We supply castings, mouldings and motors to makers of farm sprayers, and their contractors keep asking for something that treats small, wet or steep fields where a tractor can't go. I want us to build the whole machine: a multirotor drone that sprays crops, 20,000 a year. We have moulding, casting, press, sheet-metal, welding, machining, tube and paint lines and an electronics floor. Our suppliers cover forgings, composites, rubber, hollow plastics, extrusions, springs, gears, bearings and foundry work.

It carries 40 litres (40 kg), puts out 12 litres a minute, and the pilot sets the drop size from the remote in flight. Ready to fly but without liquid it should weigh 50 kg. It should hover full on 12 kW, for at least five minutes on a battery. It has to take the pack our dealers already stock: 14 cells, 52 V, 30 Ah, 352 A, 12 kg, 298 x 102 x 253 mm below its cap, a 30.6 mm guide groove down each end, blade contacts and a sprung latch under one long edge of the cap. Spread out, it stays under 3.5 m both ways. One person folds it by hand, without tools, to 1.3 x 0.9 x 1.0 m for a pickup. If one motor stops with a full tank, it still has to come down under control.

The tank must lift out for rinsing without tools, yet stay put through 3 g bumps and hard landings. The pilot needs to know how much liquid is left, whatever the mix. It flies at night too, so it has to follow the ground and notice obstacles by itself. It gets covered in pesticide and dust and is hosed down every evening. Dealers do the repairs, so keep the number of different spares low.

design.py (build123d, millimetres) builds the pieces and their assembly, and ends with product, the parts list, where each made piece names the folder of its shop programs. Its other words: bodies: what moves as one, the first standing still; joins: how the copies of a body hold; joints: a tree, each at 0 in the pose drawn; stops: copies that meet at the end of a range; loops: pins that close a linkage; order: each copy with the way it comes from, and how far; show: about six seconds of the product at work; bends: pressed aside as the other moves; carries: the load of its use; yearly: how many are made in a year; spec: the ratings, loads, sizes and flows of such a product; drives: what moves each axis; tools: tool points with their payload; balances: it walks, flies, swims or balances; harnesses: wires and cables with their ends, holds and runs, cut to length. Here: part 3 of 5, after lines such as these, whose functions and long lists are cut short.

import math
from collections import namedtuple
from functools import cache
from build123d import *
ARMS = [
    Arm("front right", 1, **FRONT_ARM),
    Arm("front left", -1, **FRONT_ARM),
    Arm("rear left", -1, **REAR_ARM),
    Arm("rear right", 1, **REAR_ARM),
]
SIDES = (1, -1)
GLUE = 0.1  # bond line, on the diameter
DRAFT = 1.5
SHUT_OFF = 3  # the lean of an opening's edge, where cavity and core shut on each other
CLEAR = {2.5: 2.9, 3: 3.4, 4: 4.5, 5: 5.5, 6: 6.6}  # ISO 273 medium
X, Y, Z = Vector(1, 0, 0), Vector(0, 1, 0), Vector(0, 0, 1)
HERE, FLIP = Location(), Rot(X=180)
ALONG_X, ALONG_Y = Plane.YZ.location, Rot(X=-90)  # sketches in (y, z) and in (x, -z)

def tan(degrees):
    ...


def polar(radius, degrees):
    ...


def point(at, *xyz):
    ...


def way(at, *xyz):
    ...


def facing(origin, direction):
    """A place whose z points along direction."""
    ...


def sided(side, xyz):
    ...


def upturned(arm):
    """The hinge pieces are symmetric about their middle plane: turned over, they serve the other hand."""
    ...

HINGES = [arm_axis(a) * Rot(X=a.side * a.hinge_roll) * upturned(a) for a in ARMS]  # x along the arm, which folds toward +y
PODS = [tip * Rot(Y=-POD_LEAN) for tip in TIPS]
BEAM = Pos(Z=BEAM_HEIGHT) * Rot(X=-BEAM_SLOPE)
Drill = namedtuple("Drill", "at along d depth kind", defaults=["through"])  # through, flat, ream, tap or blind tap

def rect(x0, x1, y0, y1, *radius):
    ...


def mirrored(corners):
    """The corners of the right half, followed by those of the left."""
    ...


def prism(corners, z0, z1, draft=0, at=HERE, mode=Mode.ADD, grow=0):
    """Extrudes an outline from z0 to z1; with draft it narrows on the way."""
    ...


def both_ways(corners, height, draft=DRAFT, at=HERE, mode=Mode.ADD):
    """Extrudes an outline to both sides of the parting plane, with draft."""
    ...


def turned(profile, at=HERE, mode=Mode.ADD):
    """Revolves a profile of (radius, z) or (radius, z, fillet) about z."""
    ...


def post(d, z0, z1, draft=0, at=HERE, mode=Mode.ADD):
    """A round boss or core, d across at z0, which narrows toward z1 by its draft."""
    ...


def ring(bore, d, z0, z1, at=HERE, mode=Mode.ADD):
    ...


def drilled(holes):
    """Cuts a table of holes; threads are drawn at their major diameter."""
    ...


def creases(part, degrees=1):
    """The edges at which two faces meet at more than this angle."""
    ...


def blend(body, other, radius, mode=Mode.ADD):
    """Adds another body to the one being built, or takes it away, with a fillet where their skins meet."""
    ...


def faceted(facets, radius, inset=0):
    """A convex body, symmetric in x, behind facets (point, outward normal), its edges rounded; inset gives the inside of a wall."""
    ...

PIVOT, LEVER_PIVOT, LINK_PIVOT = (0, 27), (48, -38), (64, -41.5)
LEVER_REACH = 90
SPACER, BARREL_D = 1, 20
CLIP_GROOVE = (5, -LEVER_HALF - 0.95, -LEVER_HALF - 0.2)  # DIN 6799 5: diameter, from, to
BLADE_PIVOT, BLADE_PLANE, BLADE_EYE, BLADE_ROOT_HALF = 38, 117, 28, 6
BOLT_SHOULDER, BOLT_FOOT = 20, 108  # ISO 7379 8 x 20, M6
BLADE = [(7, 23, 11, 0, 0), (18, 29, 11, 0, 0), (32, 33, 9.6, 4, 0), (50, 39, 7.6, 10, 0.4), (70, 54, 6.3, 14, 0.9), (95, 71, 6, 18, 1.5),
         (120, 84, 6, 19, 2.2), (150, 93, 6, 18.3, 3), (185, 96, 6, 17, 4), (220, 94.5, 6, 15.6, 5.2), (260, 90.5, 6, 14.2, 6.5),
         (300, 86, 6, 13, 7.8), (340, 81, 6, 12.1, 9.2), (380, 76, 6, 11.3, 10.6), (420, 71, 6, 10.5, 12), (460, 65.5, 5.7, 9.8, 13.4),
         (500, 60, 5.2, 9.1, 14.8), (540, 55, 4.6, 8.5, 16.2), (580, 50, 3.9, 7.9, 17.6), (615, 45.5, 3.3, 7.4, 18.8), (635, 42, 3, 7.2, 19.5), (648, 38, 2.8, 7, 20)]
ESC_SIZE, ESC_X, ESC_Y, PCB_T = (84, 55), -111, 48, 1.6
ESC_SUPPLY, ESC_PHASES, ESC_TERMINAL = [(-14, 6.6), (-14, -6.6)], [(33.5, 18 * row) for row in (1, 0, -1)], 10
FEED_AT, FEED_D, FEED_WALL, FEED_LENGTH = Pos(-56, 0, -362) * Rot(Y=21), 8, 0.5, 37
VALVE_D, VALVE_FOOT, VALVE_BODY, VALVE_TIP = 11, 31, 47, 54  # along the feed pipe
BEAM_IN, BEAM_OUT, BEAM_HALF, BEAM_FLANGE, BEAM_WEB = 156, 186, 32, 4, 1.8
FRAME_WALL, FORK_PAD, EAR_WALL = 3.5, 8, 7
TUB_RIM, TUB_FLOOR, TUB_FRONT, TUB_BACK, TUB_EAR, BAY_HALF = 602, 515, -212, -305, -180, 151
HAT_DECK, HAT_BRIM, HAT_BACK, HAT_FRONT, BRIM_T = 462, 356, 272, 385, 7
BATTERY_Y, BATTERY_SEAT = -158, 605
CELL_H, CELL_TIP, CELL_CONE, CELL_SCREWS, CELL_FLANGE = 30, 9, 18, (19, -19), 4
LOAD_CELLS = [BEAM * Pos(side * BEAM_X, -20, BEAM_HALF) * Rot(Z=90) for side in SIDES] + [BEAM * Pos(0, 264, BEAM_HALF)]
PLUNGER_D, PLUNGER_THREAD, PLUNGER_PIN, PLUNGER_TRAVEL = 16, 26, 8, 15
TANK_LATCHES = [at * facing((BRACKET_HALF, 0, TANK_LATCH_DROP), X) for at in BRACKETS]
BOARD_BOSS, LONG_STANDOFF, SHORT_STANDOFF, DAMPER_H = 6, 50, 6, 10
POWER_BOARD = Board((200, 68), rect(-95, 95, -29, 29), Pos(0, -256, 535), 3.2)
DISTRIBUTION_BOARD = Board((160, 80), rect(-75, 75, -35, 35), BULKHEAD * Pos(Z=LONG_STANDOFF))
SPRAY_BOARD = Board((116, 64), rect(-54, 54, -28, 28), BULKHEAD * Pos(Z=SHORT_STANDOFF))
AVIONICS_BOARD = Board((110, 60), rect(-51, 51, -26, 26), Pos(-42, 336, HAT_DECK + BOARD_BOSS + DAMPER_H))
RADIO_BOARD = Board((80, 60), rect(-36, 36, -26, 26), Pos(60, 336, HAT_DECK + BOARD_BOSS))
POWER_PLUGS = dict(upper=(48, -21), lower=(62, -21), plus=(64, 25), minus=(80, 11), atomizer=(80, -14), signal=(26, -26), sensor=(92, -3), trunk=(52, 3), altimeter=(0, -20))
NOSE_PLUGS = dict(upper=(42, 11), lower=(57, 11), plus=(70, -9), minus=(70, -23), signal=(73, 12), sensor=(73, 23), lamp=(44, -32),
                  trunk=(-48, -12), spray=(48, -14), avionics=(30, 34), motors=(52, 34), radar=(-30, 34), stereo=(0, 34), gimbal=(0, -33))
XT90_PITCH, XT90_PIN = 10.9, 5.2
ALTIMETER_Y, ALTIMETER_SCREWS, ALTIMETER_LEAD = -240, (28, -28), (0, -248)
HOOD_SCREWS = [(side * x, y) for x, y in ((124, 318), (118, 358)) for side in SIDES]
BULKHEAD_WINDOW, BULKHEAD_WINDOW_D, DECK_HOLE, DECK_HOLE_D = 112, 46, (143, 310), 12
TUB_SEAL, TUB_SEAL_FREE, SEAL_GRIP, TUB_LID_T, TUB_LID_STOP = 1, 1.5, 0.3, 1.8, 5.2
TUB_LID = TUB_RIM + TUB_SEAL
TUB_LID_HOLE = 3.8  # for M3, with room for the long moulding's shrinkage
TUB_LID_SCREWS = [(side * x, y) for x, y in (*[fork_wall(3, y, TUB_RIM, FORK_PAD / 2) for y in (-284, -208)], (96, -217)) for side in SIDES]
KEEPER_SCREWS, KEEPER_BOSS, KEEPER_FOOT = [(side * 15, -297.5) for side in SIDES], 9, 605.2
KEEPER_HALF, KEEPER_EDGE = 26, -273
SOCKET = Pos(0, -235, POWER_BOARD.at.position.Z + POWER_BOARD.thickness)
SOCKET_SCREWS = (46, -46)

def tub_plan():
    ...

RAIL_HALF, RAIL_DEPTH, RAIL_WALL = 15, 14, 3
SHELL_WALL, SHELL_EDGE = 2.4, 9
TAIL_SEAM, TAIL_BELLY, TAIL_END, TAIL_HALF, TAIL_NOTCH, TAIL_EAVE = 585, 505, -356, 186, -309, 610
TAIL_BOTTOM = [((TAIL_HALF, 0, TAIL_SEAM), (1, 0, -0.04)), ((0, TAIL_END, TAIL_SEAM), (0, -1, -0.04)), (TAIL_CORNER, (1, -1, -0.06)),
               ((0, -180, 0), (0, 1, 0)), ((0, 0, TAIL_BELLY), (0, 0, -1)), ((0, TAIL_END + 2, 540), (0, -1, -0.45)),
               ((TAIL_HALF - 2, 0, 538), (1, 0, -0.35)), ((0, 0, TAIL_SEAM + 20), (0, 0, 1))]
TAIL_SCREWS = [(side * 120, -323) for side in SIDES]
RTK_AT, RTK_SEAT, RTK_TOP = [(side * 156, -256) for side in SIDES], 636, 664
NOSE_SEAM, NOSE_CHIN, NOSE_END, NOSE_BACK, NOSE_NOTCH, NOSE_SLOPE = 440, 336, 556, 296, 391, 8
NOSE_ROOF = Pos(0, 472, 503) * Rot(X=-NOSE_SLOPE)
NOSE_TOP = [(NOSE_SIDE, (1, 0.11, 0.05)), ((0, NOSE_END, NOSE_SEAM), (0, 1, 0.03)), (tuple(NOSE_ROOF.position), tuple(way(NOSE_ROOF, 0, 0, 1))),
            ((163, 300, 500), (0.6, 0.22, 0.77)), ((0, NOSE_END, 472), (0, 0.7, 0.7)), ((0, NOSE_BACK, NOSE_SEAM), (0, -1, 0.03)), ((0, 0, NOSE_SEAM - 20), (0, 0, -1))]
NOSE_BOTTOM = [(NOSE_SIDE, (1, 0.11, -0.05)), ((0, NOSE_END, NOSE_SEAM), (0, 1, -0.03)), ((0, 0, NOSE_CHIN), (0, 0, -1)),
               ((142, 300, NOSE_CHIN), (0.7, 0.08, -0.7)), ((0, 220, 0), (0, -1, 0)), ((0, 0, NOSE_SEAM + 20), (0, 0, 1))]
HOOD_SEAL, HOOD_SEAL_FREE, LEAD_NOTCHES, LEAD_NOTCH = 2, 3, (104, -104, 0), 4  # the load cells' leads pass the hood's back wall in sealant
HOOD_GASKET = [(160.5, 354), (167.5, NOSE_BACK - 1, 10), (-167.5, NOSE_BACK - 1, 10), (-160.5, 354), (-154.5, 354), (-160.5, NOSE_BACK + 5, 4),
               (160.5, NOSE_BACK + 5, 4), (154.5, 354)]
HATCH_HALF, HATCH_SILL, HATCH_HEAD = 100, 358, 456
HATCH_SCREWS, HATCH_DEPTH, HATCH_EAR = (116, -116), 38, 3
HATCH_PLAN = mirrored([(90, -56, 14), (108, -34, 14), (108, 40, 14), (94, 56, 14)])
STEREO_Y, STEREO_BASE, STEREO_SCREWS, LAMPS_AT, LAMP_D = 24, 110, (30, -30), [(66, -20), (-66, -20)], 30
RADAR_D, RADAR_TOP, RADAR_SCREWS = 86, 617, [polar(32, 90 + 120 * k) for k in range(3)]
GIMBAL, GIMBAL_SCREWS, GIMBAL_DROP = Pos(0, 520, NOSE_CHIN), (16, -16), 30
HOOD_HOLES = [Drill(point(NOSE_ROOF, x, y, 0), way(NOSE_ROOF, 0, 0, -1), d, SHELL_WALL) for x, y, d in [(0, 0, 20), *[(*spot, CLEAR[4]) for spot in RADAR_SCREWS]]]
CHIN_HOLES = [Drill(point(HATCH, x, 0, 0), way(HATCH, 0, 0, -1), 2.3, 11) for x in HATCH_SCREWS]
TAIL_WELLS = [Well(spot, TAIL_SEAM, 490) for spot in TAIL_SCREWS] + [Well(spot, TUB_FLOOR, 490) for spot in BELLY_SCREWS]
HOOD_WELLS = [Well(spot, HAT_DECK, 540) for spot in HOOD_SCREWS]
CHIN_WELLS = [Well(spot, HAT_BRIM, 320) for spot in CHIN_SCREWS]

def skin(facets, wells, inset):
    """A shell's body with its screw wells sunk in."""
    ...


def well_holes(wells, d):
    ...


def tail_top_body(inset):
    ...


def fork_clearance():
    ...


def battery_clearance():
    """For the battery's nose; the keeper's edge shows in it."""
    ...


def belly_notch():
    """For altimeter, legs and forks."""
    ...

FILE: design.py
def hood_openings():
    """Over the frame, for the load cells' leads, and behind the front cover."""
    notches = [prism(rect(-LEAD_NOTCH / 2, LEAD_NOTCH / 2, -4, 8), HAT_DECK, HAT_DECK + HOOD_SEAL_FREE + 3, SHUT_OFF, Pos(x, NOSE_BACK), Mode.PRIVATE) for x in LEAD_NOTCHES]
    with BuildPart() as over_frame:
        prism(rect(-175, 175, NOSE_BACK - 8, NOSE_NOTCH), NOSE_SEAM, HAT_DECK + HOOD_SEAL, 3)
        for spot in HOOD_SCREWS:  # the wells stand on the deck, and so set the gasket's squeeze
            post(20, HAT_DECK - 1, HAT_DECK + HOOD_SEAL, at=Pos(*spot), mode=Mode.SUBTRACT)
    return [over_frame.part, *notches, prism(rect(-HATCH_HALF, HATCH_HALF, 540, 570), NOSE_SEAM, HATCH_HEAD, 20, mode=Mode.PRIVATE)]


def make_hood_gasket():
    with BuildPart() as seal:  # closed-cell EPDM
        prism(HOOD_GASKET, HAT_DECK, HAT_DECK + HOOD_SEAL_FREE)
    return seal.part


def chin_openings():
    """The open back, under the frame, and behind the front cover."""
    return [prism(rect(-250, 250, 200, 252), NOSE_CHIN, NOSE_SEAM + 1, -SHUT_OFF, mode=Mode.PRIVATE),
            prism(rect(-250, 250, 200, NOSE_NOTCH - 6), HAT_BRIM, NOSE_SEAM + 1, -4, mode=Mode.PRIVATE),
            prism(rect(10 - HATCH_HALF, HATCH_HALF - 10, 540, 600), HATCH_SILL, NOSE_SEAM + 1, -7, mode=Mode.PRIVATE)]


def make_tail_top_shell():
    with BuildPart() as shell:
        add(tail_top_body(0))
        add(tail_top_body(SHELL_WALL), mode=Mode.SUBTRACT)
        split(bisect_by=Plane.XY.offset(TAIL_SEAM))
        add([fork_clearance(), battery_clearance()], mode=Mode.SUBTRACT)
        for spot in RTK_AT:
            post(8.5, TAIL_EAVE, RTK_SEAT, at=Pos(*spot), mode=Mode.SUBTRACT)
        for spot in TAIL_SCREWS:
            post(6, TAIL_SEAM, 622, -0.7, Pos(*spot))
            post(2.3, TAIL_SEAM, TAIL_SEAM + 9, at=Pos(*spot), mode=Mode.SUBTRACT)
    return shell.part


def make_tail_bottom_shell():
    with BuildPart() as shell:
        add(skin(TAIL_BOTTOM, TAIL_WELLS, 0))
        add(skin(TAIL_BOTTOM, TAIL_WELLS, SHELL_WALL), mode=Mode.SUBTRACT)
        split(bisect_by=Plane.XY.offset(TAIL_SEAM), keep=Keep.BOTTOM)
        add(belly_notch(), mode=Mode.SUBTRACT)
        well_holes(TAIL_WELLS[:2], 3.2)
        well_holes(TAIL_WELLS[2:], CLEAR[4])
    return shell.part


def moulded_nose_top_shell():
    with BuildPart() as shell:
        add(skin(NOSE_TOP, HOOD_WELLS, 0))
        add(skin(NOSE_TOP, HOOD_WELLS, SHELL_WALL), mode=Mode.SUBTRACT)
        split(bisect_by=Plane.XY.offset(NOSE_SEAM))
        add(hood_openings(), mode=Mode.SUBTRACT)
        well_holes(HOOD_WELLS, CLEAR[4])
    return shell.part


def make_nose_top_shell():
    with BuildPart() as shell:
        add(moulded_nose_top_shell())
        drilled(HOOD_HOLES)
    return shell.part


def moulded_nose_bottom_shell():
    with BuildPart() as room:
        add(skin(NOSE_BOTTOM, CHIN_WELLS, SHELL_WALL))
        for x in HATCH_SCREWS:  # ribs for the cover's screws
            rib = prism(rect(x - 2.5, x + 2.5, NOSE_END - 9, 600), NOSE_SEAM - 26, NOSE_CHIN - 1, -0.6, mode=Mode.PRIVATE)
            blend(room.part, rib, SHELL_WALL / 3, Mode.SUBTRACT)
    with BuildPart() as shell:
        add(skin(NOSE_BOTTOM, CHIN_WELLS, 0))
        add(room.part, mode=Mode.SUBTRACT)
        split(bisect_by=Plane.XY.offset(NOSE_SEAM), keep=Keep.BOTTOM)
        add(chin_openings(), mode=Mode.SUBTRACT)
        well_holes(CHIN_WELLS, CLEAR[4])
        for x, d in ((0, 12), *[(x, CLEAR[3]) for x in GIMBAL_SCREWS]):
            post(d, 0, SHELL_WALL, at=GIMBAL * Pos(X=x), mode=Mode.SUBTRACT)
    return shell.part


def make_nose_bottom_shell():
    with BuildPart() as shell:
        add(moulded_nose_bottom_shell())
        drilled(CHIN_HOLES)
    return shell.part


def hatch_body(inset):
    with BuildPart() as body:
        prism(HATCH_PLAN, 0, HATCH_DEPTH - inset, 10, grow=-inset)
        fillet(body.edges().group_by(Axis.Z)[-1], 6 - inset)
    return body.part

def make_front_cover():
    windows = [(side * STEREO_BASE / 2, STEREO_Y, 15) for side in SIDES] + [(x, STEREO_Y, CLEAR[3]) for x in STEREO_SCREWS] + [(*spot, LAMP_D + GLUE) for spot in LAMPS_AT]
    with BuildPart() as cover:
        add(hatch_body(0))
        prism(rect(HATCH_SCREWS[1] - 7, HATCH_SCREWS[0] + 7, -9, 9, 5), 0, HATCH_EAR, 3)
        add(hatch_body(SHELL_WALL), mode=Mode.SUBTRACT)
        for x, y, d in windows + [(x, 0, 3.2) for x in HATCH_SCREWS]:
            post(d, 0, HATCH_DEPTH, at=Pos(x, y), mode=Mode.SUBTRACT)
    return cover.part


# ---------------------------------------------------------------- tank

TANK_WALL, TANK_EDGE, TANK_SHOULDER, TANK_FLOOR = 3, 14, 50, 226
TANK_BACK = Plane((0, -70, TANK_FLOOR), x_dir=X, z_dir=(0, -1, -0.06)).location  # y up the wall, z out of it
TANK_UPPER = [((198, 0, 560), (1, 0, 0.02)), ((0, -102, 600), (0, -1, 0.02)), ((0, 0, 680), (0, 0.06, 1)), ((0, 110, 674), (0, 0.42, 1)),
              ((0, 291, 500), (0, 1, 0.05)), ((198, 226, 540), (0.55, 1, 0.05)), ((198, 0, 652), (1, 0.06, 1)), ((198, -78, 600), (1, -1, 0.03)),
              ((198, 120, 640), (1, 0.44, 1)), (tuple(point(BEAM, 0, 0, TANK_SHOULDER)), tuple(way(BEAM, 0, 0, -1)))]
TANK_LOWER = [((149, 0, 450), (1, 0, -0.02)), (tuple(TANK_BACK.position), tuple(way(TANK_BACK, 0, 0, 1))), ((0, 243, 400), (0, 1, -0.02)),
              ((0, 0, TANK_FLOOR), (0, 0, -1)), ((0, 10, TANK_FLOOR), (0, 0.17, -1)), ((149, 0, 262), (1, 0.14, -0.8)), ((0, 0, 600), (0, 0.15, 1))]
TANK_FLUTES, TANK_SADDLE = (25, 135), [(-40, 18, 12), (52, 18, 12), (90, -20), (-78, -20)]
TANK_PANEL, TANK_PANEL_X = [(-50, 588, 12), (170, 529, 12), (170, 700), (-50, 700)], 194.5
NECK, NECK_D, NECK_SEAT, NECK_HOLE, NECK_TOP, NECK_PITCH = Pos(-124, 85), 110, 686, 84, 713, 3
PUMP_Y, PUMP_Z, OUTLET_RISE = -32, 180, 30
SUMP = Pos(0, PUMP_Y, PUMP_Z)
SUMP_D, FILTER_D, SUMP_BORE, SUMP_HALF, SUMP_BACK, SUMP_PITCH, RISER_D = 32, 28, 22.2, 30, 44, 1.5, 25
GLAND_D, GLAND_DEPTH = 25.8, 3.3  # it squeezes the 2.5 mm O-ring by 22 % on to the pump's spigot
DRAIN_D, DRAIN_FLANGE, DRAIN_SEAT, DRAIN_LENGTH = 24, 44, 6, 22  # the outlet's socket is that of a 25 mm PE fusion fitting
FLOAT_AT = Pos(-45, -15, TANK_FLOOR)
# A latch's pin stands free in its catch, so that the cells weigh the whole tank; it bears once the tank has risen by CATCH_LIFT
CATCH_BORE, CATCH_D, CATCH_DEPTH, CATCH_FLANGE_D, CATCH_FLANGE_T, CATCH_LIFT = 13, 19, 15, 32, 2, 2


def catch_place(side, latch):
    """On the tank's side wall, with z out of it."""
    (x0, _, z0), normal = TANK_LOWER[0]
    z = latch.position.Z + (CATCH_BORE - PLUNGER_PIN) / 2 - CATCH_LIFT
    return facing(sided(side, (x0 - normal[2] * (z - z0), latch.position.Y, z)), sided(side, normal))


CATCHES = [catch_place(side, latch) for side, latch in zip(SIDES, TANK_LATCHES)]
TANK_HOLES = [Drill(*hole, TANK_WALL + 1, "flat") for hole in (((0, PUMP_Y, TANK_FLOOR), Z, DRAIN_D), (FLOAT_AT.position, Z, 8.5), (point(NECK, 0, 0, NECK_SEAT), -Z, NECK_HOLE),
                                                               *[(at.position, way(at, *-Z), CATCH_D) for at in CATCHES])]
HANGER_X, HANGER_UP, METER_UP, METER_EAR, BOSS_H = 96, 48, 175, 46, 10
TANK_BOSSES = [TANK_BACK * Pos(side * x, up) for x, up in ((HANGER_X, HANGER_UP), (METER_EAR, METER_UP)) for side in SIDES]
METER = TANK_BACK * Pos(Y=METER_UP)  # behind the battery
METER_PORT, METER_HALF, METER_REACH, METER_AXIS = 14, 26, 38, 12
METER_OUTLETS = [facing((side * METER_PORT, METER_HALF, METER_AXIS), Y) for side in SIDES]
COUPLING_THREAD, COUPLING_BODY, COUPLING_TIP = 10, 26, 36


@cache
def tank_body(inset):
    with BuildPart() as body:
        add(faceted(TANK_UPPER, TANK_EDGE, inset))
        prism(TANK_SADDLE, -200, 400, at=Pos(Z=680) * Rot(X=-3.5) * ALONG_Y, mode=Mode.SUBTRACT, grow=inset)
        fillet(creases(body.part), 7 - inset)
        add(faceted(TANK_LOWER, 16, inset))
        turned([(0, 640), (62 - inset, 640), (61 - inset, NECK_SEAT - inset, 5.5 - inset), (0, NECK_SEAT - inset)], NECK * Rot(Z=-60))
        fillet(creases(body.part), 2 + inset)
        for side in SIDES:
            for y in TANK_FLUTES:
                prism(rect(y - 16, y + 16, 150, 420), side * (140 - inset), side * 152, -55, ALONG_X, Mode.SUBTRACT, grow=0.5 * inset)
            prism(TANK_PANEL, side * (TANK_PANEL_X - inset), side * 202, -55, ALONG_X, Mode.SUBTRACT, grow=0.5 * inset)
        for at in LOAD_CELLS:  # its sockets sit on the cells' cones, and the two latches keep them there
            post(CELL_TIP + 1.5 * inset, CELL_H + 0.5 + inset, 10, -CELL_CONE, at, Mode.SUBTRACT)
    return body.part


def make_tank():
    with BuildPart() as tank:
        add(tank_body(0))
        add(tank_body(TANK_WALL), mode=Mode.SUBTRACT)
        drilled(TANK_HOLES)
    return tank.part


NECK_LEDGE, GASKET_T, LID_WALL, LID_SKIRT, LID_RIBS, LID_CROWN, VENT_D = 2.5, 2, 3, 20, 12, 14, 30
LID_THREAD, LID_RELIEF = 16, 6.5  # the plastic threads are chased after moulding
LID = NECK * Pos(Z=NECK_TOP + GASKET_T)
SQUEEZED = 0.8  # a flat gasket's fitted thickness against its free one
VENT_CEILING, VENT_TOP, VENT_STEM = 11.6, 14, 2.5
FLOAT_GASKET_T, CAP_GASKET_T = 1.6, 1.6


def make_filler_neck():
    r, spigot, high = NECK_D / 2, NECK_HOLE / 2 - 0.1, NECK_TOP - NECK_SEAT
    with BuildPart() as neck:
        turned([(spigot - 2, -TANK_WALL), (spigot - 0.2, -TANK_WALL), (spigot, 0), (r + 0.6, 0), (r + 0.5, 4), (r, 4), (r, high), (r - 3.8, high),
                (r - 4.2, NECK_LEDGE, 1), (spigot - 1.9, NECK_LEDGE)])
    return neck.part


def moulded_filler_neck():
    r, high = NECK_D / 2, NECK_TOP - NECK_SEAT
    with BuildPart() as neck:
        add(make_filler_neck())
        turned([(r - 1, 4), (r + 0.5, 4), (r + 0.15, high), (r - 1, high)])
    return neck.part


def make_tank_lid():
    with BuildPart() as lid:
        add(moulded_tank_lid())
        post(NECK_D, -GASKET_T, -LID_SKIRT, mode=Mode.SUBTRACT)
    return lid.part


def moulded_tank_lid():
    r, core = NECK_D / 2, (NECK_D - NECK_PITCH) / 2
    with BuildPart() as lid:
        turned([(r + 0.3, -LID_SKIRT), (r + 9, -LID_SKIRT), (r + 9, 2.5 - LID_SKIRT), (r + 3.5, 2.5 - LID_SKIRT, 1), (r + LID_WALL, LID_WALL, 3), (r - 7, LID_WALL),
                (34, LID_CROWN, 4), (VENT_D / 2, LID_CROWN), (VENT_D / 2, LID_CROWN - LID_WALL), (33, LID_CROWN - LID_WALL, 2), (r - 8, 0),
                (core - 0.1, 0), (core + 0.1, -LID_THREAD), (r + 0.2, -LID_THREAD - 1)])
        with PolarLocations(0, LID_RIBS, start_angle=15):
            prism(rect(r + 1.5, r + 8, -1.5, 1.5, 1), 2.5 - LID_SKIRT, 0, DRAFT)
    return lid.part


def make_vent_cap():
    lobes = [(*polar(33 if k % 2 else 28.5, 30 * k), 6) for k in range(12)]
    r = VENT_D / 2 + 0.04
    with BuildPart() as cap:
        prism(lobes, 0, VENT_TOP, 3)
        fillet(cap.edges().group_by(Axis.Z)[-1], 3)
        prism(lobes, 0, VENT_CEILING, 3, mode=Mode.SUBTRACT, grow=-2.4)
        turned([(r + 0.3, 12), (r, 0), (r, -3), (r - 0.8, -6), (r - 1.9, -6), (r - 2.2, 12)])
        post(VENT_STEM, VENT_CEILING, VENT_TOP, mode=Mode.SUBTRACT)
        with PolarLocations(4.5, 4):  # air follows 12 litres a minute at under 2 mbar
            post(3, VENT_TOP, VENT_CEILING, -1, mode=Mode.SUBTRACT)
    return cap.part


def make_vent_valve():
    r = VENT_STEM / 2
    with BuildPart() as umbrella:
        turned([(0, VENT_CEILING - 1.6), (7.5, VENT_CEILING - 0.4), (7.5, VENT_CEILING), (r, VENT_CEILING), (r, VENT_TOP), (r + 0.6, VENT_TOP), (0.8, VENT_TOP + 1.2), (0, VENT_TOP + 1.2)])
    return umbrella.part


def gasket(bore, d, fitted):
    """Its back at z = 0, and drawn at its free thickness into the face that it seals."""
    return washer(bore, d, -fitted / SQUEEZED, 0)


def make_filler_strainer():
    with BuildPart() as basket:
        turned([(0, -50), (37, -50), (39.5, 0), (49, 0), (49, 1), (38.5, 1), (36, -49), (0, -49)])  # it lies on the neck's ledge, inside the gasket
        with BuildSketch(Plane.XY.offset(-50)):
            with GridLocations(7, 0, 7, 1):
                Rectangle(4, 50)
        extrude(amount=1, mode=Mode.SUBTRACT)  # the mesh
    return basket.part


def make_tank_boss():
    with BuildPart() as boss:
        turned([(0, 0), (10, 0), (9.9, 2), (4, 2, 1), (3.8, BOSS_H), (1.15, BOSS_H), (1.15, 1.5), (0, 1.5)])
    return boss.part


def make_tank_catch():
    """A blind cup; its flange is spin-welded over a hole in the tank's side."""
    r, pilot, flange, floor = CATCH_BORE / 2, CATCH_D / 2 - 0.1, CATCH_FLANGE_D / 2, -CATCH_DEPTH - TANK_WALL
    with BuildPart() as catch:
        turned([(0, floor), (pilot + floor * tan(1), floor, 2.5), (pilot, 0), (flange, 0), (flange - CATCH_FLANGE_T * tan(1), CATCH_FLANGE_T, 0.8), (r, CATCH_FLANGE_T, 0.5),
                (r - (CATCH_DEPTH + CATCH_FLANGE_T) * tan(0.6), -CATCH_DEPTH, 1), (0, -CATCH_DEPTH)])
    return catch.part


SUMP_PORTS = [(ALONG_X, 0, SUMP_HALF), (Rot(Z=180) * ALONG_X, 0, SUMP_HALF), (Rot(X=90), 0, SUMP_BACK)]
RISER_TOP = TANK_FLOOR - DRAIN_SEAT - PUMP_Z


def make_tank_outlet():
    """Its flange is spin-welded under the tank's floor."""
    r, pilot, flange = RISER_D / 2, DRAIN_D / 2 - 0.1, DRAIN_FLANGE / 2
    mouth = r + (DRAIN_LENGTH - DRAIN_SEAT) * tan(0.7)
    with BuildPart() as outlet:
        turned([(pilot - 2.2, TANK_WALL), (pilot - 0.2, TANK_WALL), (pilot, 0), (flange, 0), (flange - 0.1, -3), (r + 4, -3, 1.5), (r + 3.5, -DRAIN_LENGTH),
                (mouth, -DRAIN_LENGTH), (r, -DRAIN_SEAT), (pilot - 2, -DRAIN_SEAT)])
    return outlet.part


def sump_cores():
    cores = [post(SUMP_BORE - 0.3 - 2 * (k == 2), start, end + 1, -0.6, at, Mode.PRIVATE) for k, (at, start, end) in enumerate(SUMP_PORTS)]
    glands = [post(GLAND_D, end - GLAND_DEPTH, end + 1, -0.6, at, Mode.PRIVATE) for at, _, end in SUMP_PORTS[:2]]
    return [core.fuse(gland) for core, gland in zip(cores, glands)] + cores[2:]


def make_sump_tee():
    with BuildPart() as sump:
        post(SUMP_D, -SUMP_HALF, SUMP_HALF, at=ALONG_X)
        post(FILTER_D, 0, SUMP_BACK, at=SUMP_PORTS[2][0])
        post(RISER_D, RISER_TOP, 0, -0.7)
        add(sump_cores(), mode=Mode.SUBTRACT)
        post(RISER_D - 5.5, RISER_TOP, 0, 0.6, mode=Mode.SUBTRACT)
    return sump.part


NUT_DEPTH, NUT_WALL, NUT_RELIEF = 12, 3, 2.5
UNION_NUT, FILTER_CAP = (SUMP_D, SUMP_BORE + 0.2, 16, 23), (FILTER_D, 0, 8, 23)  # thread, opening, ribs and their reach


def moulded_nut(thread, opening, ribs, reach):
    """Its floor's inside is at z = 0; the thread runs down from there."""
    r, core = thread / 2, (thread - SUMP_PITCH) / 2
    with BuildPart() as nut:
        turned([(opening / 2, 0), (core - 0.06, 0), (core + 0.06, 1 - NUT_DEPTH), (r + 0.3, -NUT_DEPTH),
                (r + NUT_WALL + 0.3, -NUT_DEPTH), (r + NUT_WALL, NUT_WALL, 1.5), (opening / 2, NUT_WALL)])
        with PolarLocations(0, ribs):
            prism(rect(r + 1, reach, -1.8, 1.8, 1.2), -NUT_DEPTH, 1, 1)
    return nut.part


def ribbed_nut(thread, *sizes):
    with BuildPart() as nut:
        add(moulded_nut(thread, *sizes))
        post(thread, 0, -NUT_DEPTH, mode=Mode.SUBTRACT)
    return nut.part


def make_union_nut():
    return ribbed_nut(*UNION_NUT)


def make_filter_cap():
    return ribbed_nut(*FILTER_CAP)


def make_outlet_strainer():
    """It covers a pump's mouth, and is rinsed through the sump's cap."""
    with BuildPart() as thimble:
        turned([(0, -15), (7.5, -15), (7.5, -1), (10, -1), (10, 0), (8.46, 0), (8.46, 4), (6.8, 4), (6.8, -14), (0, -14)])
        with PolarLocations(0, 4):
            prism(rect(0, 9, -4, 4), -13, -2, mode=Mode.SUBTRACT)  # the mesh
    return thimble.part


# ---------------------------------------------------------------- pump; z runs outward from the sump, x along the outlet

PUMPS = [Plane(SUMP.position, x_dir=(0, *polar(1, 180 - OUTLET_RISE)), z_dir=side * X).location for side in SIDES]
SPIGOT_D, SPIGOT_TIP, VOLUTE_FRONT, VOLUTE_FLOOR, VOLUTE_MID, VOLUTE_TOP = 22, 18, 42, 44.5, 51, 58
PUMP_D, VOLUTE_D, OUTLET_OFFSET, OUTLET_TIP = 52, 45, 12, 46
CAN_FLANGE, CAN_BORE, CAN_TOP = 61, 22, 82
BARREL_END, BARREL_DRAFT, END_CAP_SKIRT, LUG_T = 146, 0.6, 11, 3
PUMP_SCREWS, END_SCREWS = [polar(29.5, 60 + 120 * k) for k in range(3)], [polar(28, 120 * k) for k in range(3)]
BARREL_RIB, BARREL_RIB_CORE = rect(20, 31.9, -3.85, 3.85, 3.5), rect(20, 26.8, -1.75, 1.75, 1.2)
IMPELLER_D, IMPELLER_VANES, IMPELLER_WAIST, PUMP_SPINDLE = 38, 6, 66, (4, 42, 84)
SPIDER_FOOT, SPIDER_TOP, THRUST_D, IMPELLER_FLOAT, MAGNET_FLAT = 40, 47, 8, 0.2, 4.2
INNER_MAGNET, OUTER_MAGNET = (10, 20, 63, 77), (28, 36, 63, 77)  # bore, outside, from, to
# The brittle ferrite slips on to the impeller's hub, and a collar on the hub's end is heat-staked over it
MAGNET_PLAY, IMPELLER_END, STAKE_D, STAKE_BORE, STAKE_RISE = 0.15, CAN_TOP - 4, 12, 5.6, 1
CUP_D, CUP_FLOOR, CUP_HUB, CUP_TOP, CUP_SCREW = 39, 95, 16, 110, 104
PUMP_MOTOR_D, PUMP_MOTOR_FACE, PUMP_SHAFT, PUMP_MOTOR_SCREWS = 41, 112, 5, (12.5, -12.5)
CUP_HOLES = [Drill((CUP_HUB / 2, 0, CUP_SCREW), -X, 4, CUP_HUB / 2 - 1.5, "tap")]
OUTLET = Pos(0, OUTLET_OFFSET, VOLUTE_MID) * ALONG_X


def outlet_core(end):
    return post(5.6, 12, end, -0.6, OUTLET, Mode.PRIVATE)


def make_pump_housing():
    r, s = PUMP_D / 2, SPIGOT_D / 2
    with BuildPart() as housing:
        turned([(0, SPIGOT_TIP), (s - 0.8, SPIGOT_TIP), (s - 0.15, SPIGOT_TIP + 1.5), (s + 0.1, VOLUTE_FRONT, 1), (r - 0.2, VOLUTE_FRONT, 2), (r, VOLUTE_MID),
                (r - 0.15, VOLUTE_TOP), (0, VOLUTE_TOP)])
        turned([(0, 10), (5.2, 10), (5.2, 32), (4.2, 34), (4.2, 40), (4.7, 40.5), (4, OUTLET_TIP), (0, OUTLET_TIP + 0.3)], OUTLET)  # barb for 8 mm bore
        for spot in PUMP_SCREWS:
            for end in (VOLUTE_MID - 4, VOLUTE_TOP):
                post(8.5, VOLUTE_MID, end, 1, Pos(*spot))
            post(2.3, VOLUTE_FRONT, VOLUTE_TOP, at=Pos(*spot), mode=Mode.SUBTRACT)
        turned([(0, SPIGOT_TIP), (s - 2.55, SPIGOT_TIP), (s - 2.8, SPIDER_FOOT), (s - 2.7, VOLUTE_FLOOR, 1), (VOLUTE_D / 2 - 0.15, VOLUTE_FLOOR, 1),
                (VOLUTE_D / 2, VOLUTE_TOP), (0, VOLUTE_TOP)], mode=Mode.SUBTRACT)
        post(THRUST_D + 0.3, SPIDER_FOOT, SPIDER_TOP, 1)  # takes the impeller's thrust and the spindle's end
        with PolarLocations(0, 3, start_angle=30):
            prism(rect(3, s - 1.5, -0.9, 0.9), SPIDER_FOOT, VOLUTE_FLOOR - 1.2, DRAFT)
        post(PUMP_SPINDLE[0] + 0.05, PUMP_SPINDLE[1] - 0.3, SPIDER_TOP, -0.6, mode=Mode.SUBTRACT)
        add(outlet_core(OUTLET_TIP + 1), mode=Mode.SUBTRACT)
    return housing.part


CAN_RING = (47, 1.5, 1.15)  # O-ring bore and cord; depth of its groove


def make_pump_can():
    r, d = CAN_BORE / 2, PUMP_SPINDLE[0] / 2 - 0.02
    with BuildPart() as can:
        turned([(r + 0.25, VOLUTE_TOP), (PUMP_D / 2 + 1, VOLUTE_TOP), (PUMP_D / 2 + 1, CAN_FLANGE), (r + 1.9, CAN_FLANGE, 0.6), (r + 1.6, CAN_TOP, 2.5), (4.2, CAN_TOP, 0.8),
                (4, PUMP_SPINDLE[2] + 2), (0, PUMP_SPINDLE[2] + 2), (0, PUMP_SPINDLE[2]), (d, PUMP_SPINDLE[2]), (d, CAN_TOP - 3.5), (4, CAN_TOP - 3.5),
                (4.2, CAN_TOP - 2, 0.8), (r, CAN_TOP - 2, 1)])
        for spot in PUMP_SCREWS:
            post(8.5, VOLUTE_TOP, CAN_FLANGE, at=Pos(*spot))
            post(3.2, VOLUTE_TOP, CAN_FLANGE, at=Pos(*spot), mode=Mode.SUBTRACT)
        turned(rect(CAN_RING[0] / 2 - 0.4, CAN_RING[0] / 2 + 1.6, VOLUTE_TOP - 1, VOLUTE_TOP + CAN_RING[2], 0.4), mode=Mode.SUBTRACT)
    return can.part


def moulded_impeller():
    back, nose, r = VOLUTE_TOP - 3, SPIDER_TOP + SPACER + IMPELLER_FLOAT, INNER_MAGNET[0] / 2
    hub, top = r - MAGNET_PLAY / 2, IMPELLER_END + STAKE_RISE
    with BuildPart() as impeller:
        post(THRUST_D + 0.3, back, nose, 1)
        turned([(0, back), (IMPELLER_D / 2, back), (IMPELLER_D / 2, back + 2), (r + 1.1, back + 2, 0.6), (r + 1, INNER_MAGNET[2]), (hub, INNER_MAGNET[2]),
                (hub - 0.15, top), (0, top)])
        post(STAKE_BORE, IMPELLER_END, top, -5, mode=Mode.SUBTRACT)
        with PolarLocations(0, IMPELLER_VANES):
            prism(rect(6, IMPELLER_D / 2 - 0.3, -0.9, 0.9), back, VOLUTE_FLOOR + 0.6, 1)
        prism(rect(MAGNET_FLAT - MAGNET_PLAY / 2, 8, -6, 6), INNER_MAGNET[2], CAN_TOP, -0.6, mode=Mode.SUBTRACT)
        for end in (nose, CAN_TOP):
            post(PUMP_SPINDLE[0] + 0.15, IMPELLER_WAIST, end, -0.55, mode=Mode.SUBTRACT)
    return impeller.part


def make_impeller():
    with BuildPart() as impeller:
        add(moulded_impeller())
        split(bisect_by=Plane.XY.offset(IMPELLER_END), keep=Keep.BOTTOM)
        ring(STAKE_BORE, STAKE_D, INNER_MAGNET[3], IMPELLER_END)
    return impeller.part


def make_inner_magnet():
    with BuildPart() as magnet:
        ring(*INNER_MAGNET)
        prism(rect(MAGNET_FLAT, 6, -4, 4), *INNER_MAGNET[2:])
    return magnet.part


def make_magnet_cup():
    with BuildPart() as cup:
        turned([(OUTER_MAGNET[1] / 2 + GLUE / 2, OUTER_MAGNET[2]), (CUP_D / 2, OUTER_MAGNET[2]), (CUP_D / 2, CUP_FLOOR + 3), (CUP_HUB / 2, CUP_FLOOR + 3, 0.4),
                (CUP_HUB / 2, CUP_TOP), (PUMP_SHAFT / 2, CUP_TOP), (PUMP_SHAFT / 2, CUP_FLOOR), (OUTER_MAGNET[1] / 2 + GLUE / 2, CUP_FLOOR, 0.4)])
        drilled(CUP_HOLES)
    return cup.part


def make_pump_barrel():
    with BuildPart() as barrel:
        post(PUMP_D, CAN_FLANGE, BARREL_END, BARREL_DRAFT)
        for spot in PUMP_SCREWS:
            post(9.5, CAN_FLANGE, CAN_FLANGE + LUG_T, at=Pos(*spot))
            post(3.2, CAN_FLANGE, CAN_FLANGE + LUG_T, at=Pos(*spot), mode=Mode.SUBTRACT)
        for x, y in END_SCREWS:
            turn = Rot(Z=math.degrees(math.atan2(y, x)))
            prism(BARREL_RIB, CAN_FLANGE, BARREL_END, BARREL_DRAFT, turn)
            prism(BARREL_RIB_CORE, CAN_FLANGE, BARREL_END - 11, BARREL_DRAFT, turn, Mode.SUBTRACT)
            post(2.3, BARREL_END - 9, BARREL_END, at=Pos(x, y), mode=Mode.SUBTRACT)
        post(PUMP_D - 5, CAN_FLANGE, BARREL_END, BARREL_DRAFT, mode=Mode.SUBTRACT)
    return barrel.part


END_CAP_PLAN = [(*polar(38, 60 * k), 6) for k in range(6)]
PUMP_LEAD, PUMP_LEAD_D, PUMP_LEAD_TIP = (0, 12), 8, BARREL_END + LUG_T + 6
END_CAP_HOLES = [Drill((x, y, BARREL_END + LUG_T), -Z, d, LUG_T) for x, y, d in [*[(*spot, 3.2) for spot in END_SCREWS], *[(x, 0, CLEAR[3]) for x in PUMP_MOTOR_SCREWS], (*PUMP_LEAD, PUMP_LEAD_D)]]


def cast_pump_end_cap():
    """The motor's stator is screwed to it, and sheds its heat through it into the downwash."""
    rim, top = BARREL_END - END_CAP_SKIRT, BARREL_END + LUG_T
    with BuildPart() as cap:
        prism(END_CAP_PLAN, rim, top, 2)
        chamfer(cap.edges().group_by(Axis.Z)[-1], 2)
        prism(END_CAP_PLAN, rim, BARREL_END, 2, mode=Mode.SUBTRACT, grow=-2.2)
    return cap.part


def make_pump_end_cap():
    with BuildPart() as cap:
        add(cast_pump_end_cap())
        drilled(END_CAP_HOLES)
    return cap.part


def make_pump_motor():
    with BuildPart() as stator:
        post(36, BARREL_END - 6, BARREL_END)
        post(35, PUMP_MOTOR_FACE + 5, BARREL_END - 6)
        post(PUMP_LEAD_D, BARREL_END, PUMP_LEAD_TIP, at=Pos(*PUMP_LEAD))  # its leads leave this bush sideways; it stops the cap's hole
        post(PUMP_SHAFT + 0.05, PUMP_MOTOR_FACE, BARREL_END - 2, mode=Mode.SUBTRACT)
        for x in PUMP_MOTOR_SCREWS:
            post(3, BARREL_END - 6, BARREL_END, at=Pos(X=x), mode=Mode.SUBTRACT)
    return stator.part


def make_pump_motor_bell():
    with BuildPart() as bell:
        post(PUMP_MOTOR_D, PUMP_MOTOR_FACE, BARREL_END - 8)
        post(36, PUMP_MOTOR_FACE + 3, BARREL_END, mode=Mode.SUBTRACT)
        post(PUMP_SHAFT - 0.02, CUP_FLOOR, BARREL_END - 2)
        prism(rect(2, 4, -3, 3), CUP_FLOOR, CUP_TOP, mode=Mode.SUBTRACT)  # flat for the set screw
    return bell.part


HANGER_HALF, HANGER_T = 7, 3.5
HANGERS = [Plane(SUMP.position + X * side * HANGER_X, x_dir=way(TANK_BACK, 0, 0, 1), z_dir=-X).location for side in SIDES]  # x out of the tank's back, y up it
HANGER_EYE = point(HANGERS[0].inverse() * TANK_BOSSES[0], 0, 0, BOSS_H)
HANGER_HOLES = [Drill((HANGER_EYE.X + HANGER_T, HANGER_EYE.Y, 0), -X, 3.2, HANGER_T)]


def moulded_pump_hanger():
    r, x, y = PUMP_D / 2 - (HANGER_X - CAN_FLANGE) * tan(BARREL_DRAFT) + 0.05, HANGER_EYE.X, HANGER_EYE.Y
    up = math.copysign(1, y)
    with BuildPart() as hanger:
        both_ways([(20, -6 * up), (x + HANGER_T, 26 * up, 8), (x + HANGER_T, y + 8 * up, 1), (x, y + 8 * up, 1), (x, 27 * up, 5), (18, -2.5 * up)], HANGER_HALF, 1)
        both_ways([(12, 23 * up), (x + 1, 34 * up), (x + 1, 37 * up), (10, 25.5 * up)], HANGER_HALF - 1, 1)
        turned([(0, -HANGER_HALF), (r + 2.8, -HANGER_HALF), (r + 3, 0), (r + 2.8, HANGER_HALF), (0, HANGER_HALF)])
        with PolarLocations(0, len(END_SCREWS), start_angle=X.get_signed_angle(way(HANGERS[0].inverse() * PUMPS[0], *X), Z)):  # keyed on the barrel's ribs
            both_ways(rect(22, 34.4, -6, 6, 5.6), HANGER_HALF, 1)
            for side in SIDES:
                prism(BARREL_RIB, 0, side * HANGER_HALF, -1, mode=Mode.SUBTRACT, grow=-0.2)
        turned([(0, -HANGER_HALF), (r + 0.15, -HANGER_HALF), (r, 0), (r + 0.15, HANGER_HALF), (0, HANGER_HALF)], mode=Mode.SUBTRACT)
    return hanger.part


def make_pump_hanger():
    with BuildPart() as hanger:
        add(moulded_pump_hanger())
        drilled(HANGER_HOLES)
    return hanger.part


# ---------------------------------------------------------------- boards and bought units


def hub_bores(plugs):
    """For the XT90 sockets' pins and the terminals' screws."""
    pins = [(x, y + end * XT90_PITCH / 2, XT90_PIN) for x, y in (plugs["upper"], plugs["lower"]) for end in SIDES]
    return mirrored([*pins, (*plugs["plus"], 5.3), (*plugs["minus"], 5.3)])


def bare_board(size, holes, bores=(), thickness=PCB_T):
    with BuildPart() as board:
        prism(rect(-size[0] / 2, size[0] / 2, -size[1] / 2, size[1] / 2), 0, thickness)
        for x, y, d in [*[(*spot, 3.2) for spot in holes], *bores]:
            post(d, 0, thickness, at=Pos(x, y), mode=Mode.SUBTRACT)
    return board.part


def make_controller_board():
    pins = [(4.435 * i, 4.435 * j, 1.85 if i or j else 4.3) for i in (-1, 0, 1) for j in (-1, 0, 1)]  # of a terminal, round its screw
    return bare_board(ESC_SIZE, (), [(x + dx, y + dy, d) for x, y in ESC_SUPPLY + ESC_PHASES for dx, dy, d in pins])


def make_power_board():
    row = SOCKET.position.Y - POWER_BOARD.at.position.Y
    pins = [(x, row + y, SOCKET_PIN) for x, y in SOCKET_PINS] + [(x, row, CLEAR[4]) for x in SOCKET_SCREWS]
    return bare_board(*POWER_BOARD[:2], hub_bores(POWER_PLUGS) + pins, POWER_BOARD.thickness)


def make_distribution_board():
    return bare_board(*DISTRIBUTION_BOARD[:2], hub_bores(NOSE_PLUGS))


def make_spray_board():
    return bare_board(*SPRAY_BOARD[:2])


def make_avionics_board():
    return bare_board(*AVIONICS_BOARD[:2])


def make_radio_board():
    return bare_board(*RADIO_BOARD[:2])


BATTERY = Pos(0, BATTERY_Y, BATTERY_SEAT)
BATTERY_HALF_W, BATTERY_HALF_D, BATTERY_DROP, BATTERY_CAP, LATCH_TRAVEL = 147, 49, 253, 30, 5
LATCH_FOOT, LATCH_HOOK = 2.2, 8.6
SOCKET_PIN, SOCKET_PINS = 3.2, [(side * (7.5 + 5 * k), y) for side in SIDES for k in range(6) for y in (-5, 0, 5)]
SOCKET_H, SOCKET_PLAN, SOCKET_FLANGE = BATTERY_SEAT - SOCKET.position.Z, rect(-40, 40, -11, 11, 3), 6


def make_battery():
    w, d = BATTERY_HALF_W, BATTERY_HALF_D
    with BuildPart() as pack:
        prism(rect(-w, w, -d, d, 8), 2 - BATTERY_DROP, 0)
        for x in SIDES:
            for y in SIDES:  # corner bumpers
                prism(rect(x * (w - 28), x * (w + 2), y * (d - 22), y * (d + 2), 6), -BATTERY_DROP, 24 - BATTERY_DROP)
                prism(rect(x * (w - 14), x * (w + 10), y * (d - 18), y * (d + 4), 6), 4, BATTERY_CAP + 2)
            prism(rect(x * (BEAM_IN - RAIL_DEPTH - 0.5), x * 160, -RAIL_HALF - 0.3, RAIL_HALF + 0.3), -BATTERY_DROP, 0, mode=Mode.SUBTRACT)
        prism(mirrored([(54, -88, 6), (70, -d - 3, 4), (w + 9, -d - 3, 8), (w + 9, d + 3, 8)]), 0, BATTERY_CAP, 3)
        prism(rect(-38.2, 38.2, -81, -73), 0, 19, mode=Mode.SUBTRACT)  # contacts
        prism(rect(-27, 27, -108, -84, 3), 0.5, BATTERY_CAP - 2)  # latch
        prism(rect(-14.2, 14.2, -112, LATCH_TRAVEL - 92), LATCH_FOOT, BATTERY_CAP, mode=Mode.SUBTRACT)
        prism(rect(-36, 36, -58, -36, 3), BATTERY_CAP - 1, BATTERY_CAP, mode=Mode.SUBTRACT)  # gauge
        prism(rect(16, 28, -53, -41, 2), BATTERY_CAP - 1, BATTERY_CAP + 0.5)  # power button
        with BuildSketch(Plane.XY.offset(BATTERY_CAP)):
            with Locations((84, 32), (-84, 32)), GridLocations(6, 0, 11, 1):
                Rectangle(3, 30)
        extrude(amount=-3, mode=Mode.SUBTRACT)
        with BuildSketch(Plane.XZ):  # strap
            with BuildLine():
                ThreePointArc((-118, BATTERY_CAP - 1), (0, BATTERY_CAP + 30), (118, BATTERY_CAP - 1))
                Line((118, BATTERY_CAP - 1), (108, BATTERY_CAP - 1))
                ThreePointArc((108, BATTERY_CAP - 1), (0, BATTERY_CAP + 25), (-108, BATTERY_CAP - 1))
                Line((-108, BATTERY_CAP - 1), (-118, BATTERY_CAP - 1))
            make_face()
        extrude(amount=20)
    return pack.part


def keeper_holes(play):
    return [(*spot, KEEPER_BOSS - 0.4 + 2 * play) for spot in KEEPER_SCREWS]


def tub_lid(z0, z1, play):
    """The tub's plan, with so much play round the socket and the keeper's bosses."""
    prism(tub_plan(), z0, z1)
    prism(SOCKET_PLAN, 0, SOCKET_H, at=SOCKET, mode=Mode.SUBTRACT, grow=play)
    for x, y, d in keeper_holes(play):
        post(d, z0, z1, at=Pos(x, y), mode=Mode.SUBTRACT)


def make_power_cover():
    with BuildPart() as cover:  # it keeps spray off the power board and steadies the socket
        tub_lid(TUB_LID, TUB_LID + TUB_LID_T, 0.2)
        for spot in TUB_LID_SCREWS:
            post(TUB_LID_STOP, TUB_LID, TUB_RIM, 2, Pos(*spot))  # it sets the gasket's squeeze
            post(TUB_LID_HOLE, TUB_RIM, BATTERY_SEAT, at=Pos(*spot), mode=Mode.SUBTRACT)
    return cover.part


def make_power_gasket():
    with BuildPart() as seal:  # closed-cell EPDM
        tub_lid(TUB_LID - TUB_SEAL_FREE, TUB_LID, -SEAL_GRIP)
        for spot in TUB_LID_SCREWS:
            post(TUB_LID_STOP - 2 * SEAL_GRIP, TUB_LID - TUB_SEAL_FREE, TUB_LID, at=Pos(*spot), mode=Mode.SUBTRACT)
    return seal.part


KEEPER_T, KEEPER_BACK, KEEPER_WEB = 2, -304, -283.5  # behind its edge it lies under the tail shell, screwed to the frame
KEEPER_CATCH = BATTERY_SEAT + LATCH_HOOK + 0.2


def make_latch_keeper():
    t, back, top = KEEPER_T, KEEPER_BACK, KEEPER_CATCH + KEEPER_T
    with BuildPart() as keeper:
        prism([(back, KEEPER_FOOT), (KEEPER_WEB + t, KEEPER_FOOT, 2 * t), (KEEPER_WEB + t, KEEPER_CATCH, t), (KEEPER_EDGE, KEEPER_CATCH), (KEEPER_EDGE, top),
               (KEEPER_WEB, top, 2 * t), (KEEPER_WEB, KEEPER_FOOT + t, t), (back, KEEPER_FOOT + t)], -KEEPER_HALF, KEEPER_HALF, at=ALONG_X)
        for spot in KEEPER_SCREWS:
            post(CLEAR[4], KEEPER_FOOT, KEEPER_FOOT + t, at=Pos(*spot), mode=Mode.SUBTRACT)
    return keeper.part


def make_battery_latch():
    with BuildPart() as latch:  # its sprung hook catches under the keeper
        prism([(-92, LATCH_FOOT), (-92, BATTERY_CAP + 1, 2), (-111, BATTERY_CAP + 1, 2), (-111, LATCH_HOOK), (-119, LATCH_HOOK), (-119, LATCH_HOOK - 1), (-115, LATCH_FOOT)], -14, 14, at=ALONG_X)
    return latch.part


def make_battery_socket():
    top = SOCKET_H - 0.3
    with BuildPart() as socket:
        prism(SOCKET_PLAN, 0, top)
        prism(rect(SOCKET_SCREWS[1] - 6, SOCKET_SCREWS[0] + 6, -11, 11, 5), 0, SOCKET_FLANGE)  # screwed through the board to the frame
        for x in SOCKET_SCREWS:
            post(CLEAR[4], 0, SOCKET_FLANGE, at=Pos(X=x), mode=Mode.SUBTRACT)
        for side in SIDES:  # guide pins
            turned([(0, top), (3, top), (3, top + 14), (1, top + 18), (0, top + 18)], Pos(X=side * 35))
        with BuildSketch(Plane.XY.offset(top)):
            with GridLocations(5, 0, 12, 1):
                Rectangle(1.5, 8)
        extrude(amount=13)
    return socket.part


def make_load_cell():
    with BuildPart() as cell:
        prism(rect(-25, 25, -12, 12, 5), 0, CELL_FLANGE)
        post(23, 0, 14)
        post(CELL_TIP, CELL_H, 14, -CELL_CONE)
        post(28, 15, TANK_SHOULDER - BEAM_HALF)  # the plate spreads the load in the tank's wall
        for x in CELL_SCREWS:
            post(CLEAR[4], 0, CELL_FLANGE, at=Pos(X=x), mode=Mode.SUBTRACT)
    return cell.part


def make_flow_meter():
    with BuildPart() as meter:
        prism(rect(-34, 34, -METER_HALF, METER_HALF, 5), 1, 22)
        prism(rect(-METER_EAR - 6, METER_EAR + 6, -7, 7, 4), BOSS_H, BOSS_H + 2.5)
        for side in SIDES:
            port = Pos(side * METER_PORT, 0, METER_AXIS) * ALONG_Y
            post(8.6, -METER_REACH, 0, at=port)
            post(COUPLING_THREAD, 0, METER_HALF + 10, at=port)
            post(6, -METER_REACH, METER_REACH, at=port, mode=Mode.SUBTRACT)
            post(3.2, 0, 20, at=Pos(X=side * METER_EAR), mode=Mode.SUBTRACT)
    return meter.part


def make_check_valve():
    with BuildPart() as valve:
        post(VALVE_D, VALVE_FOOT, VALVE_BODY)
        post(8.6, VALVE_BODY, VALVE_TIP)
        post(FEED_D - 0.1, VALVE_FOOT, FEED_LENGTH, mode=Mode.SUBTRACT)
        post(6, VALVE_FOOT, VALVE_TIP, mode=Mode.SUBTRACT)
    return valve.part


def make_hose_coupling():
    with BuildPart() as coupling:
        prism(hexagon(15), 0, 12)
        post(17, 12, COUPLING_BODY)
        post(8.6, COUPLING_BODY, COUPLING_TIP)
        post(COUPLING_THREAD, 0, 11, mode=Mode.SUBTRACT)
        post(6, 0, COUPLING_TIP, mode=Mode.SUBTRACT)
    return coupling.part


def make_float_switch():
    with BuildPart() as switch:
        post(8, -8, 36)
        post(16, TANK_WALL + FLOAT_GASKET_T, 8)
        post(18, 10, 26)
    return switch.part


def make_radar():
    r, top = RADAR_D / 2, RADAR_TOP - NOSE_ROOF.position.Z
    with BuildPart() as radar:
        turned([(0, -10), (r, -10), (r, 24), (r - 0.8, 24), (r - 0.8, 25), (r, 25), (r - 2.5, top, 5), (0, top)], Rot(X=NOSE_SLOPE))
        split(bisect_by=Plane.XY)
        for spot in RADAR_SCREWS:
            post(4, 0, 10, at=Pos(*spot), mode=Mode.SUBTRACT)
    return radar.part


def make_altimeter():
    with BuildPart() as box:
        prism(rect(-40, 40, -20, 20, 6), 0, -88, 2)
        chamfer(box.edges().group_by(Axis.Z)[0], 2)
        for x in ALTIMETER_SCREWS:
            post(4, 0, -9, at=Pos(X=x), mode=Mode.SUBTRACT)
    return box.part


def make_rtk_antenna():
    with BuildPart() as antenna:
        turned([(0, -8), (4, -8), (4, 0), (21.5, 0), (20, RTK_TOP - RTK_SEAT, 3), (0, RTK_TOP - RTK_SEAT)])
    return antenna.part


def make_stereo_camera():
    with BuildPart() as camera:
        prism(rect(-68, 68, -12, 12, 4), 0, -18)
        for side in SIDES:
            turned([(0, 0), (7.3, 0), (7.3, 5), (5, 5), (4, 3.5), (0, 4.5)], Pos(X=side * STEREO_BASE / 2))
        for x in STEREO_SCREWS:
            post(3, 0, -8, at=Pos(X=x), mode=Mode.SUBTRACT)
    return camera.part


def make_headlamp():
    r = LAMP_D / 2
    with BuildPart() as lamp:
        turned([(0, -16), (r, -16), (r + 3, -3), (r + 3, 0), (r, 0), (r, 4, 1), (0, 6)])
    return lamp.part

def make_gimbal():
    with BuildPart() as yoke:
        prism(rect(-32, 24, -13, 13, 4), 0, -7)
        prism(rect(-32, -20, -13, 13, 4), -7, -GIMBAL_DROP)
        post(28, -33, -19.5, at=Pos(Z=-GIMBAL_DROP) * ALONG_X)
        post(6.05, -30, -19, at=Pos(Z=-GIMBAL_DROP) * ALONG_X, mode=Mode.SUBTRACT)
        for x in GIMBAL_SCREWS:
            post(3, 0, -7, at=Pos(X=x), mode=Mode.SUBTRACT)
    return yoke.part


def make_camera():
    with BuildPart() as camera:
        prism(rect(-15, 15, -14, 14, 8), -19, 19, at=ALONG_X)
        post(6, -30, -19, at=ALONG_X)
        turned([(0, 14), (9, 14), (9, 20), (7, 20), (6, 18.5), (0, 19.5)], ALONG_Y)
    return camera.part


HOSE_D, CLIP_REACH, CLIP_T = 10, 12, 1


def make_hose_clip():
    loop = Pos(CLIP_REACH, 0, HOSE_D / 2 + CLIP_T) * ALONG_Y
    with BuildPart() as clip:
        prism(rect(-6, CLIP_REACH, -6, 6), 0, 2 * CLIP_T)
        post(HOSE_D + 2 * CLIP_T - 0.1, -6, 6, at=loop)
        post(HOSE_D, -6, 6, at=loop, mode=Mode.SUBTRACT)
        post(5.3, 0, 2 * CLIP_T, mode=Mode.SUBTRACT)
    return clip.part


# ---------------------------------------------------------------- standard parts

CAP_HEAD = {3: (5.5, 3, 2.5), 4: (7, 4, 3), 5: (8.5, 5, 4), 6: (10, 6, 5)}  # ISO 4762: across, high, key
BUTTON_HEAD = {3: (5.7, 1.65, 2), 4: (7.6, 2.2, 2.5), 5: (9.5, 2.75, 3), 6: (10.5, 3.3, 4)}  # ISO 7380


def shank(d, length):
    return [(0, -length), (d / 2 - 0.1 * d, -length), (d / 2, 0.1 * d - length), (d / 2, 0)]


def hexagon(across_flats):
    return [polar(across_flats / math.sqrt(3), 60 * k) for k in range(6)]


@cache
def standard(name):
    """A screw, pin or nut by its name in the catalogue."""
    kind, size = name.split()[:2]
    d, *rest = (float(n) for n in size.lstrip("M").split("x"))
    with BuildPart() as part:
        if kind in ("ISO4762", "ISO7380"):
            across, high, key = (CAP_HEAD if kind == "ISO4762" else BUTTON_HEAD)[d]
            crown = [(across / 2, 0.9 * high), (0.45 * across, high)] if kind == "ISO4762" else [(across / 2, 0.2 * high), (0.4 * across, 0.65 * high), (0.22 * across, high)]
            turned([*shank(d, *rest), (across / 2, 0), *crown, (0, high)])
            prism(hexagon(key), 0.4 * high, high, mode=Mode.SUBTRACT)
        elif kind == "TAPPING":
            turned([(0, -rest[0]), (0.3, -rest[0]), (d / 2, 2.3 - rest[0]), (d / 2, 0), (2.75, 0), (2.75, 1.4), (1.8, 2.4), (0, 2.4)])
            for turn in (0, 90):
                prism(rect(-1.4, 1.4, -0.3, 0.3), 1.1, 2.4, at=Rot(Z=turn), mode=Mode.SUBTRACT)
        elif kind == "ISO4026":
            turned([*shank(d, *rest), (0, 0)])
            prism(hexagon(d / 2), -2, 0, mode=Mode.SUBTRACT)
        elif kind == "ISO2338":
            post(d, 0, *rest)
            chamfer(part.edges().filter_by(GeomType.CIRCLE), 0.1 * d)
        else:
            across, high = {"ISO10511 M4": (7, 3.2), "ISO10511 M6": (10, 5.2), "ISO4035 M8": (13, 4)}[name]
            prism(hexagon(across), 0, high)
            if kind == "ISO10511":
                post(0.94 * across, high, high + 1.8, 15)
            post(d, 0, high + 2, mode=Mode.SUBTRACT)
    return part.part


def washer(bore, d, z0, z1):
    with BuildPart() as part:
        ring(bore, d, z0, z1)
    return part.part


def o_ring(bore, cord):
    with BuildPart() as part:
        Torus((bore + cord) / 2, cord / 2)
    return part.part


def standoff(length):
    with BuildPart() as part:
        prism(hexagon(5.5), 0, length)
        post(3, -6, 0)
        post(3, length - 5, length, mode=Mode.SUBTRACT)
    return part.part


def make_board_damper():
    with BuildPart() as damper:
        turned([(0, -6), (1.5, -6), (1.5, 0), (4, 0), (4, 1.5), (3, 3), (4, 4.5), (4, DAMPER_H), (1.5, DAMPER_H), (1.5, DAMPER_H - 5), (0, DAMPER_H - 5)])
    return damper.part


def make_holder_sleeve():
    return washer(4.3, 7, 0, BEAM_OUT - BEAM_IN - BEAM_WEB)  # so that the bolts don't crush the beam


def make_deck_grommet():
    r = DECK_HOLE_D / 2
    with BuildPart() as grommet:
        turned([(4, 1.5, 0.7), (8, 1.5, 1), (8, 0), (r, 0), (r, -FRAME_WALL), (r + 0.5, -FRAME_WALL), (r - 0.5, -FRAME_WALL - 2), (4, -FRAME_WALL - 2, 0.7)])
    return grommet.part


def make_rubber_pad():
    with BuildPart() as pad:
        post(10, 0, -3, 15)
    return pad.part


def make_e_clip():
    with BuildPart() as clip:
        ring(CLIP_GROOVE[0], 11, 0, 0.7)
        prism([(0, -2), (6, -3), (6, 3), (0, 2)], 0, 0.7, mode=Mode.SUBTRACT)
    return clip.part


def make_blade_bolt():
    with BuildPart() as bolt:
        turned([(0, -11), (2.4, -11), (3, -10.4), (3, -2.6), (2.3, -2.6), (2.3, 0), (3.99, 0), (3.99, BOLT_SHOULDER), (6.5, BOLT_SHOULDER),
                (6.5, BOLT_SHOULDER + 5), (6, BOLT_SHOULDER + 5.5), (0, BOLT_SHOULDER + 5.5)])
        prism(hexagon(4), BOLT_SHOULDER + 2.2, BOLT_SHOULDER + 5.5, mode=Mode.SUBTRACT)
    return bolt.part


# ---------------------------------------------------------------- where every copy sits

# Compass bearing of each rotor's two blade tips, from +x; upper then lower rotor of each arm.
BLADE_BEARINGS = [(32, -148), (22, -145), (-15, -171), (-17, 163), (14, -172), (18, -161), (17, 161), (17, 139)]
SPINS = [1, -1, -1, 1, 1, -1, -1, 1]  # 1 is counter-clockwise from above
TIP_RADIUS = BLADE_PIVOT + BLADE[-1][0]


def rotor_pose(k):
    """The turn of rotor k and the swing of its two blades, all about the pod's z."""
    first, second = (bearing - (90 - ARMS[k // 2].side * (90 - ARMS[k // 2].heading)) for bearing in BLADE_BEARINGS[k])
    kink = ((second - first) % 360 - 180) / 2
    swing = round(kink * TIP_RADIUS / BLADE[-1][0])
    return first + kink, (-swing, swing)


HUBS = [PODS[k // 2] * Rot(Z=rotor_pose(k)[0]) for k in range(8)]
ROTORS = [hub * (FLIP if k % 2 else HERE) for k, hub in enumerate(HUBS)]
BLADES = [hub * Rot(Z=180 * n) * Pos(BLADE_PIVOT, 0, SIDES[k % 2] * BLADE_PLANE) * Rot(Z=rotor_pose(k)[1][n]) for k, hub in enumerate(HUBS) for n in (0, 1)]
STALKS = PODS[2:]
LEVER_END = (LEVER_PIVOT[0] + LEVER_REACH, LEVER_PIVOT[1])
LINK_LINE = Rot(Z=math.degrees(math.atan2(LEVER_END[1] - LINK_PIVOT[1], LEVER_END[0] - LINK_PIVOT[0])))
HINGE_PINS, LEVER_PINS = ([at * Pos(*spot) * upturned(arm) for at, arm in zip(HINGES, ARMS)] for spot in (PIVOT, LEVER_PIVOT))
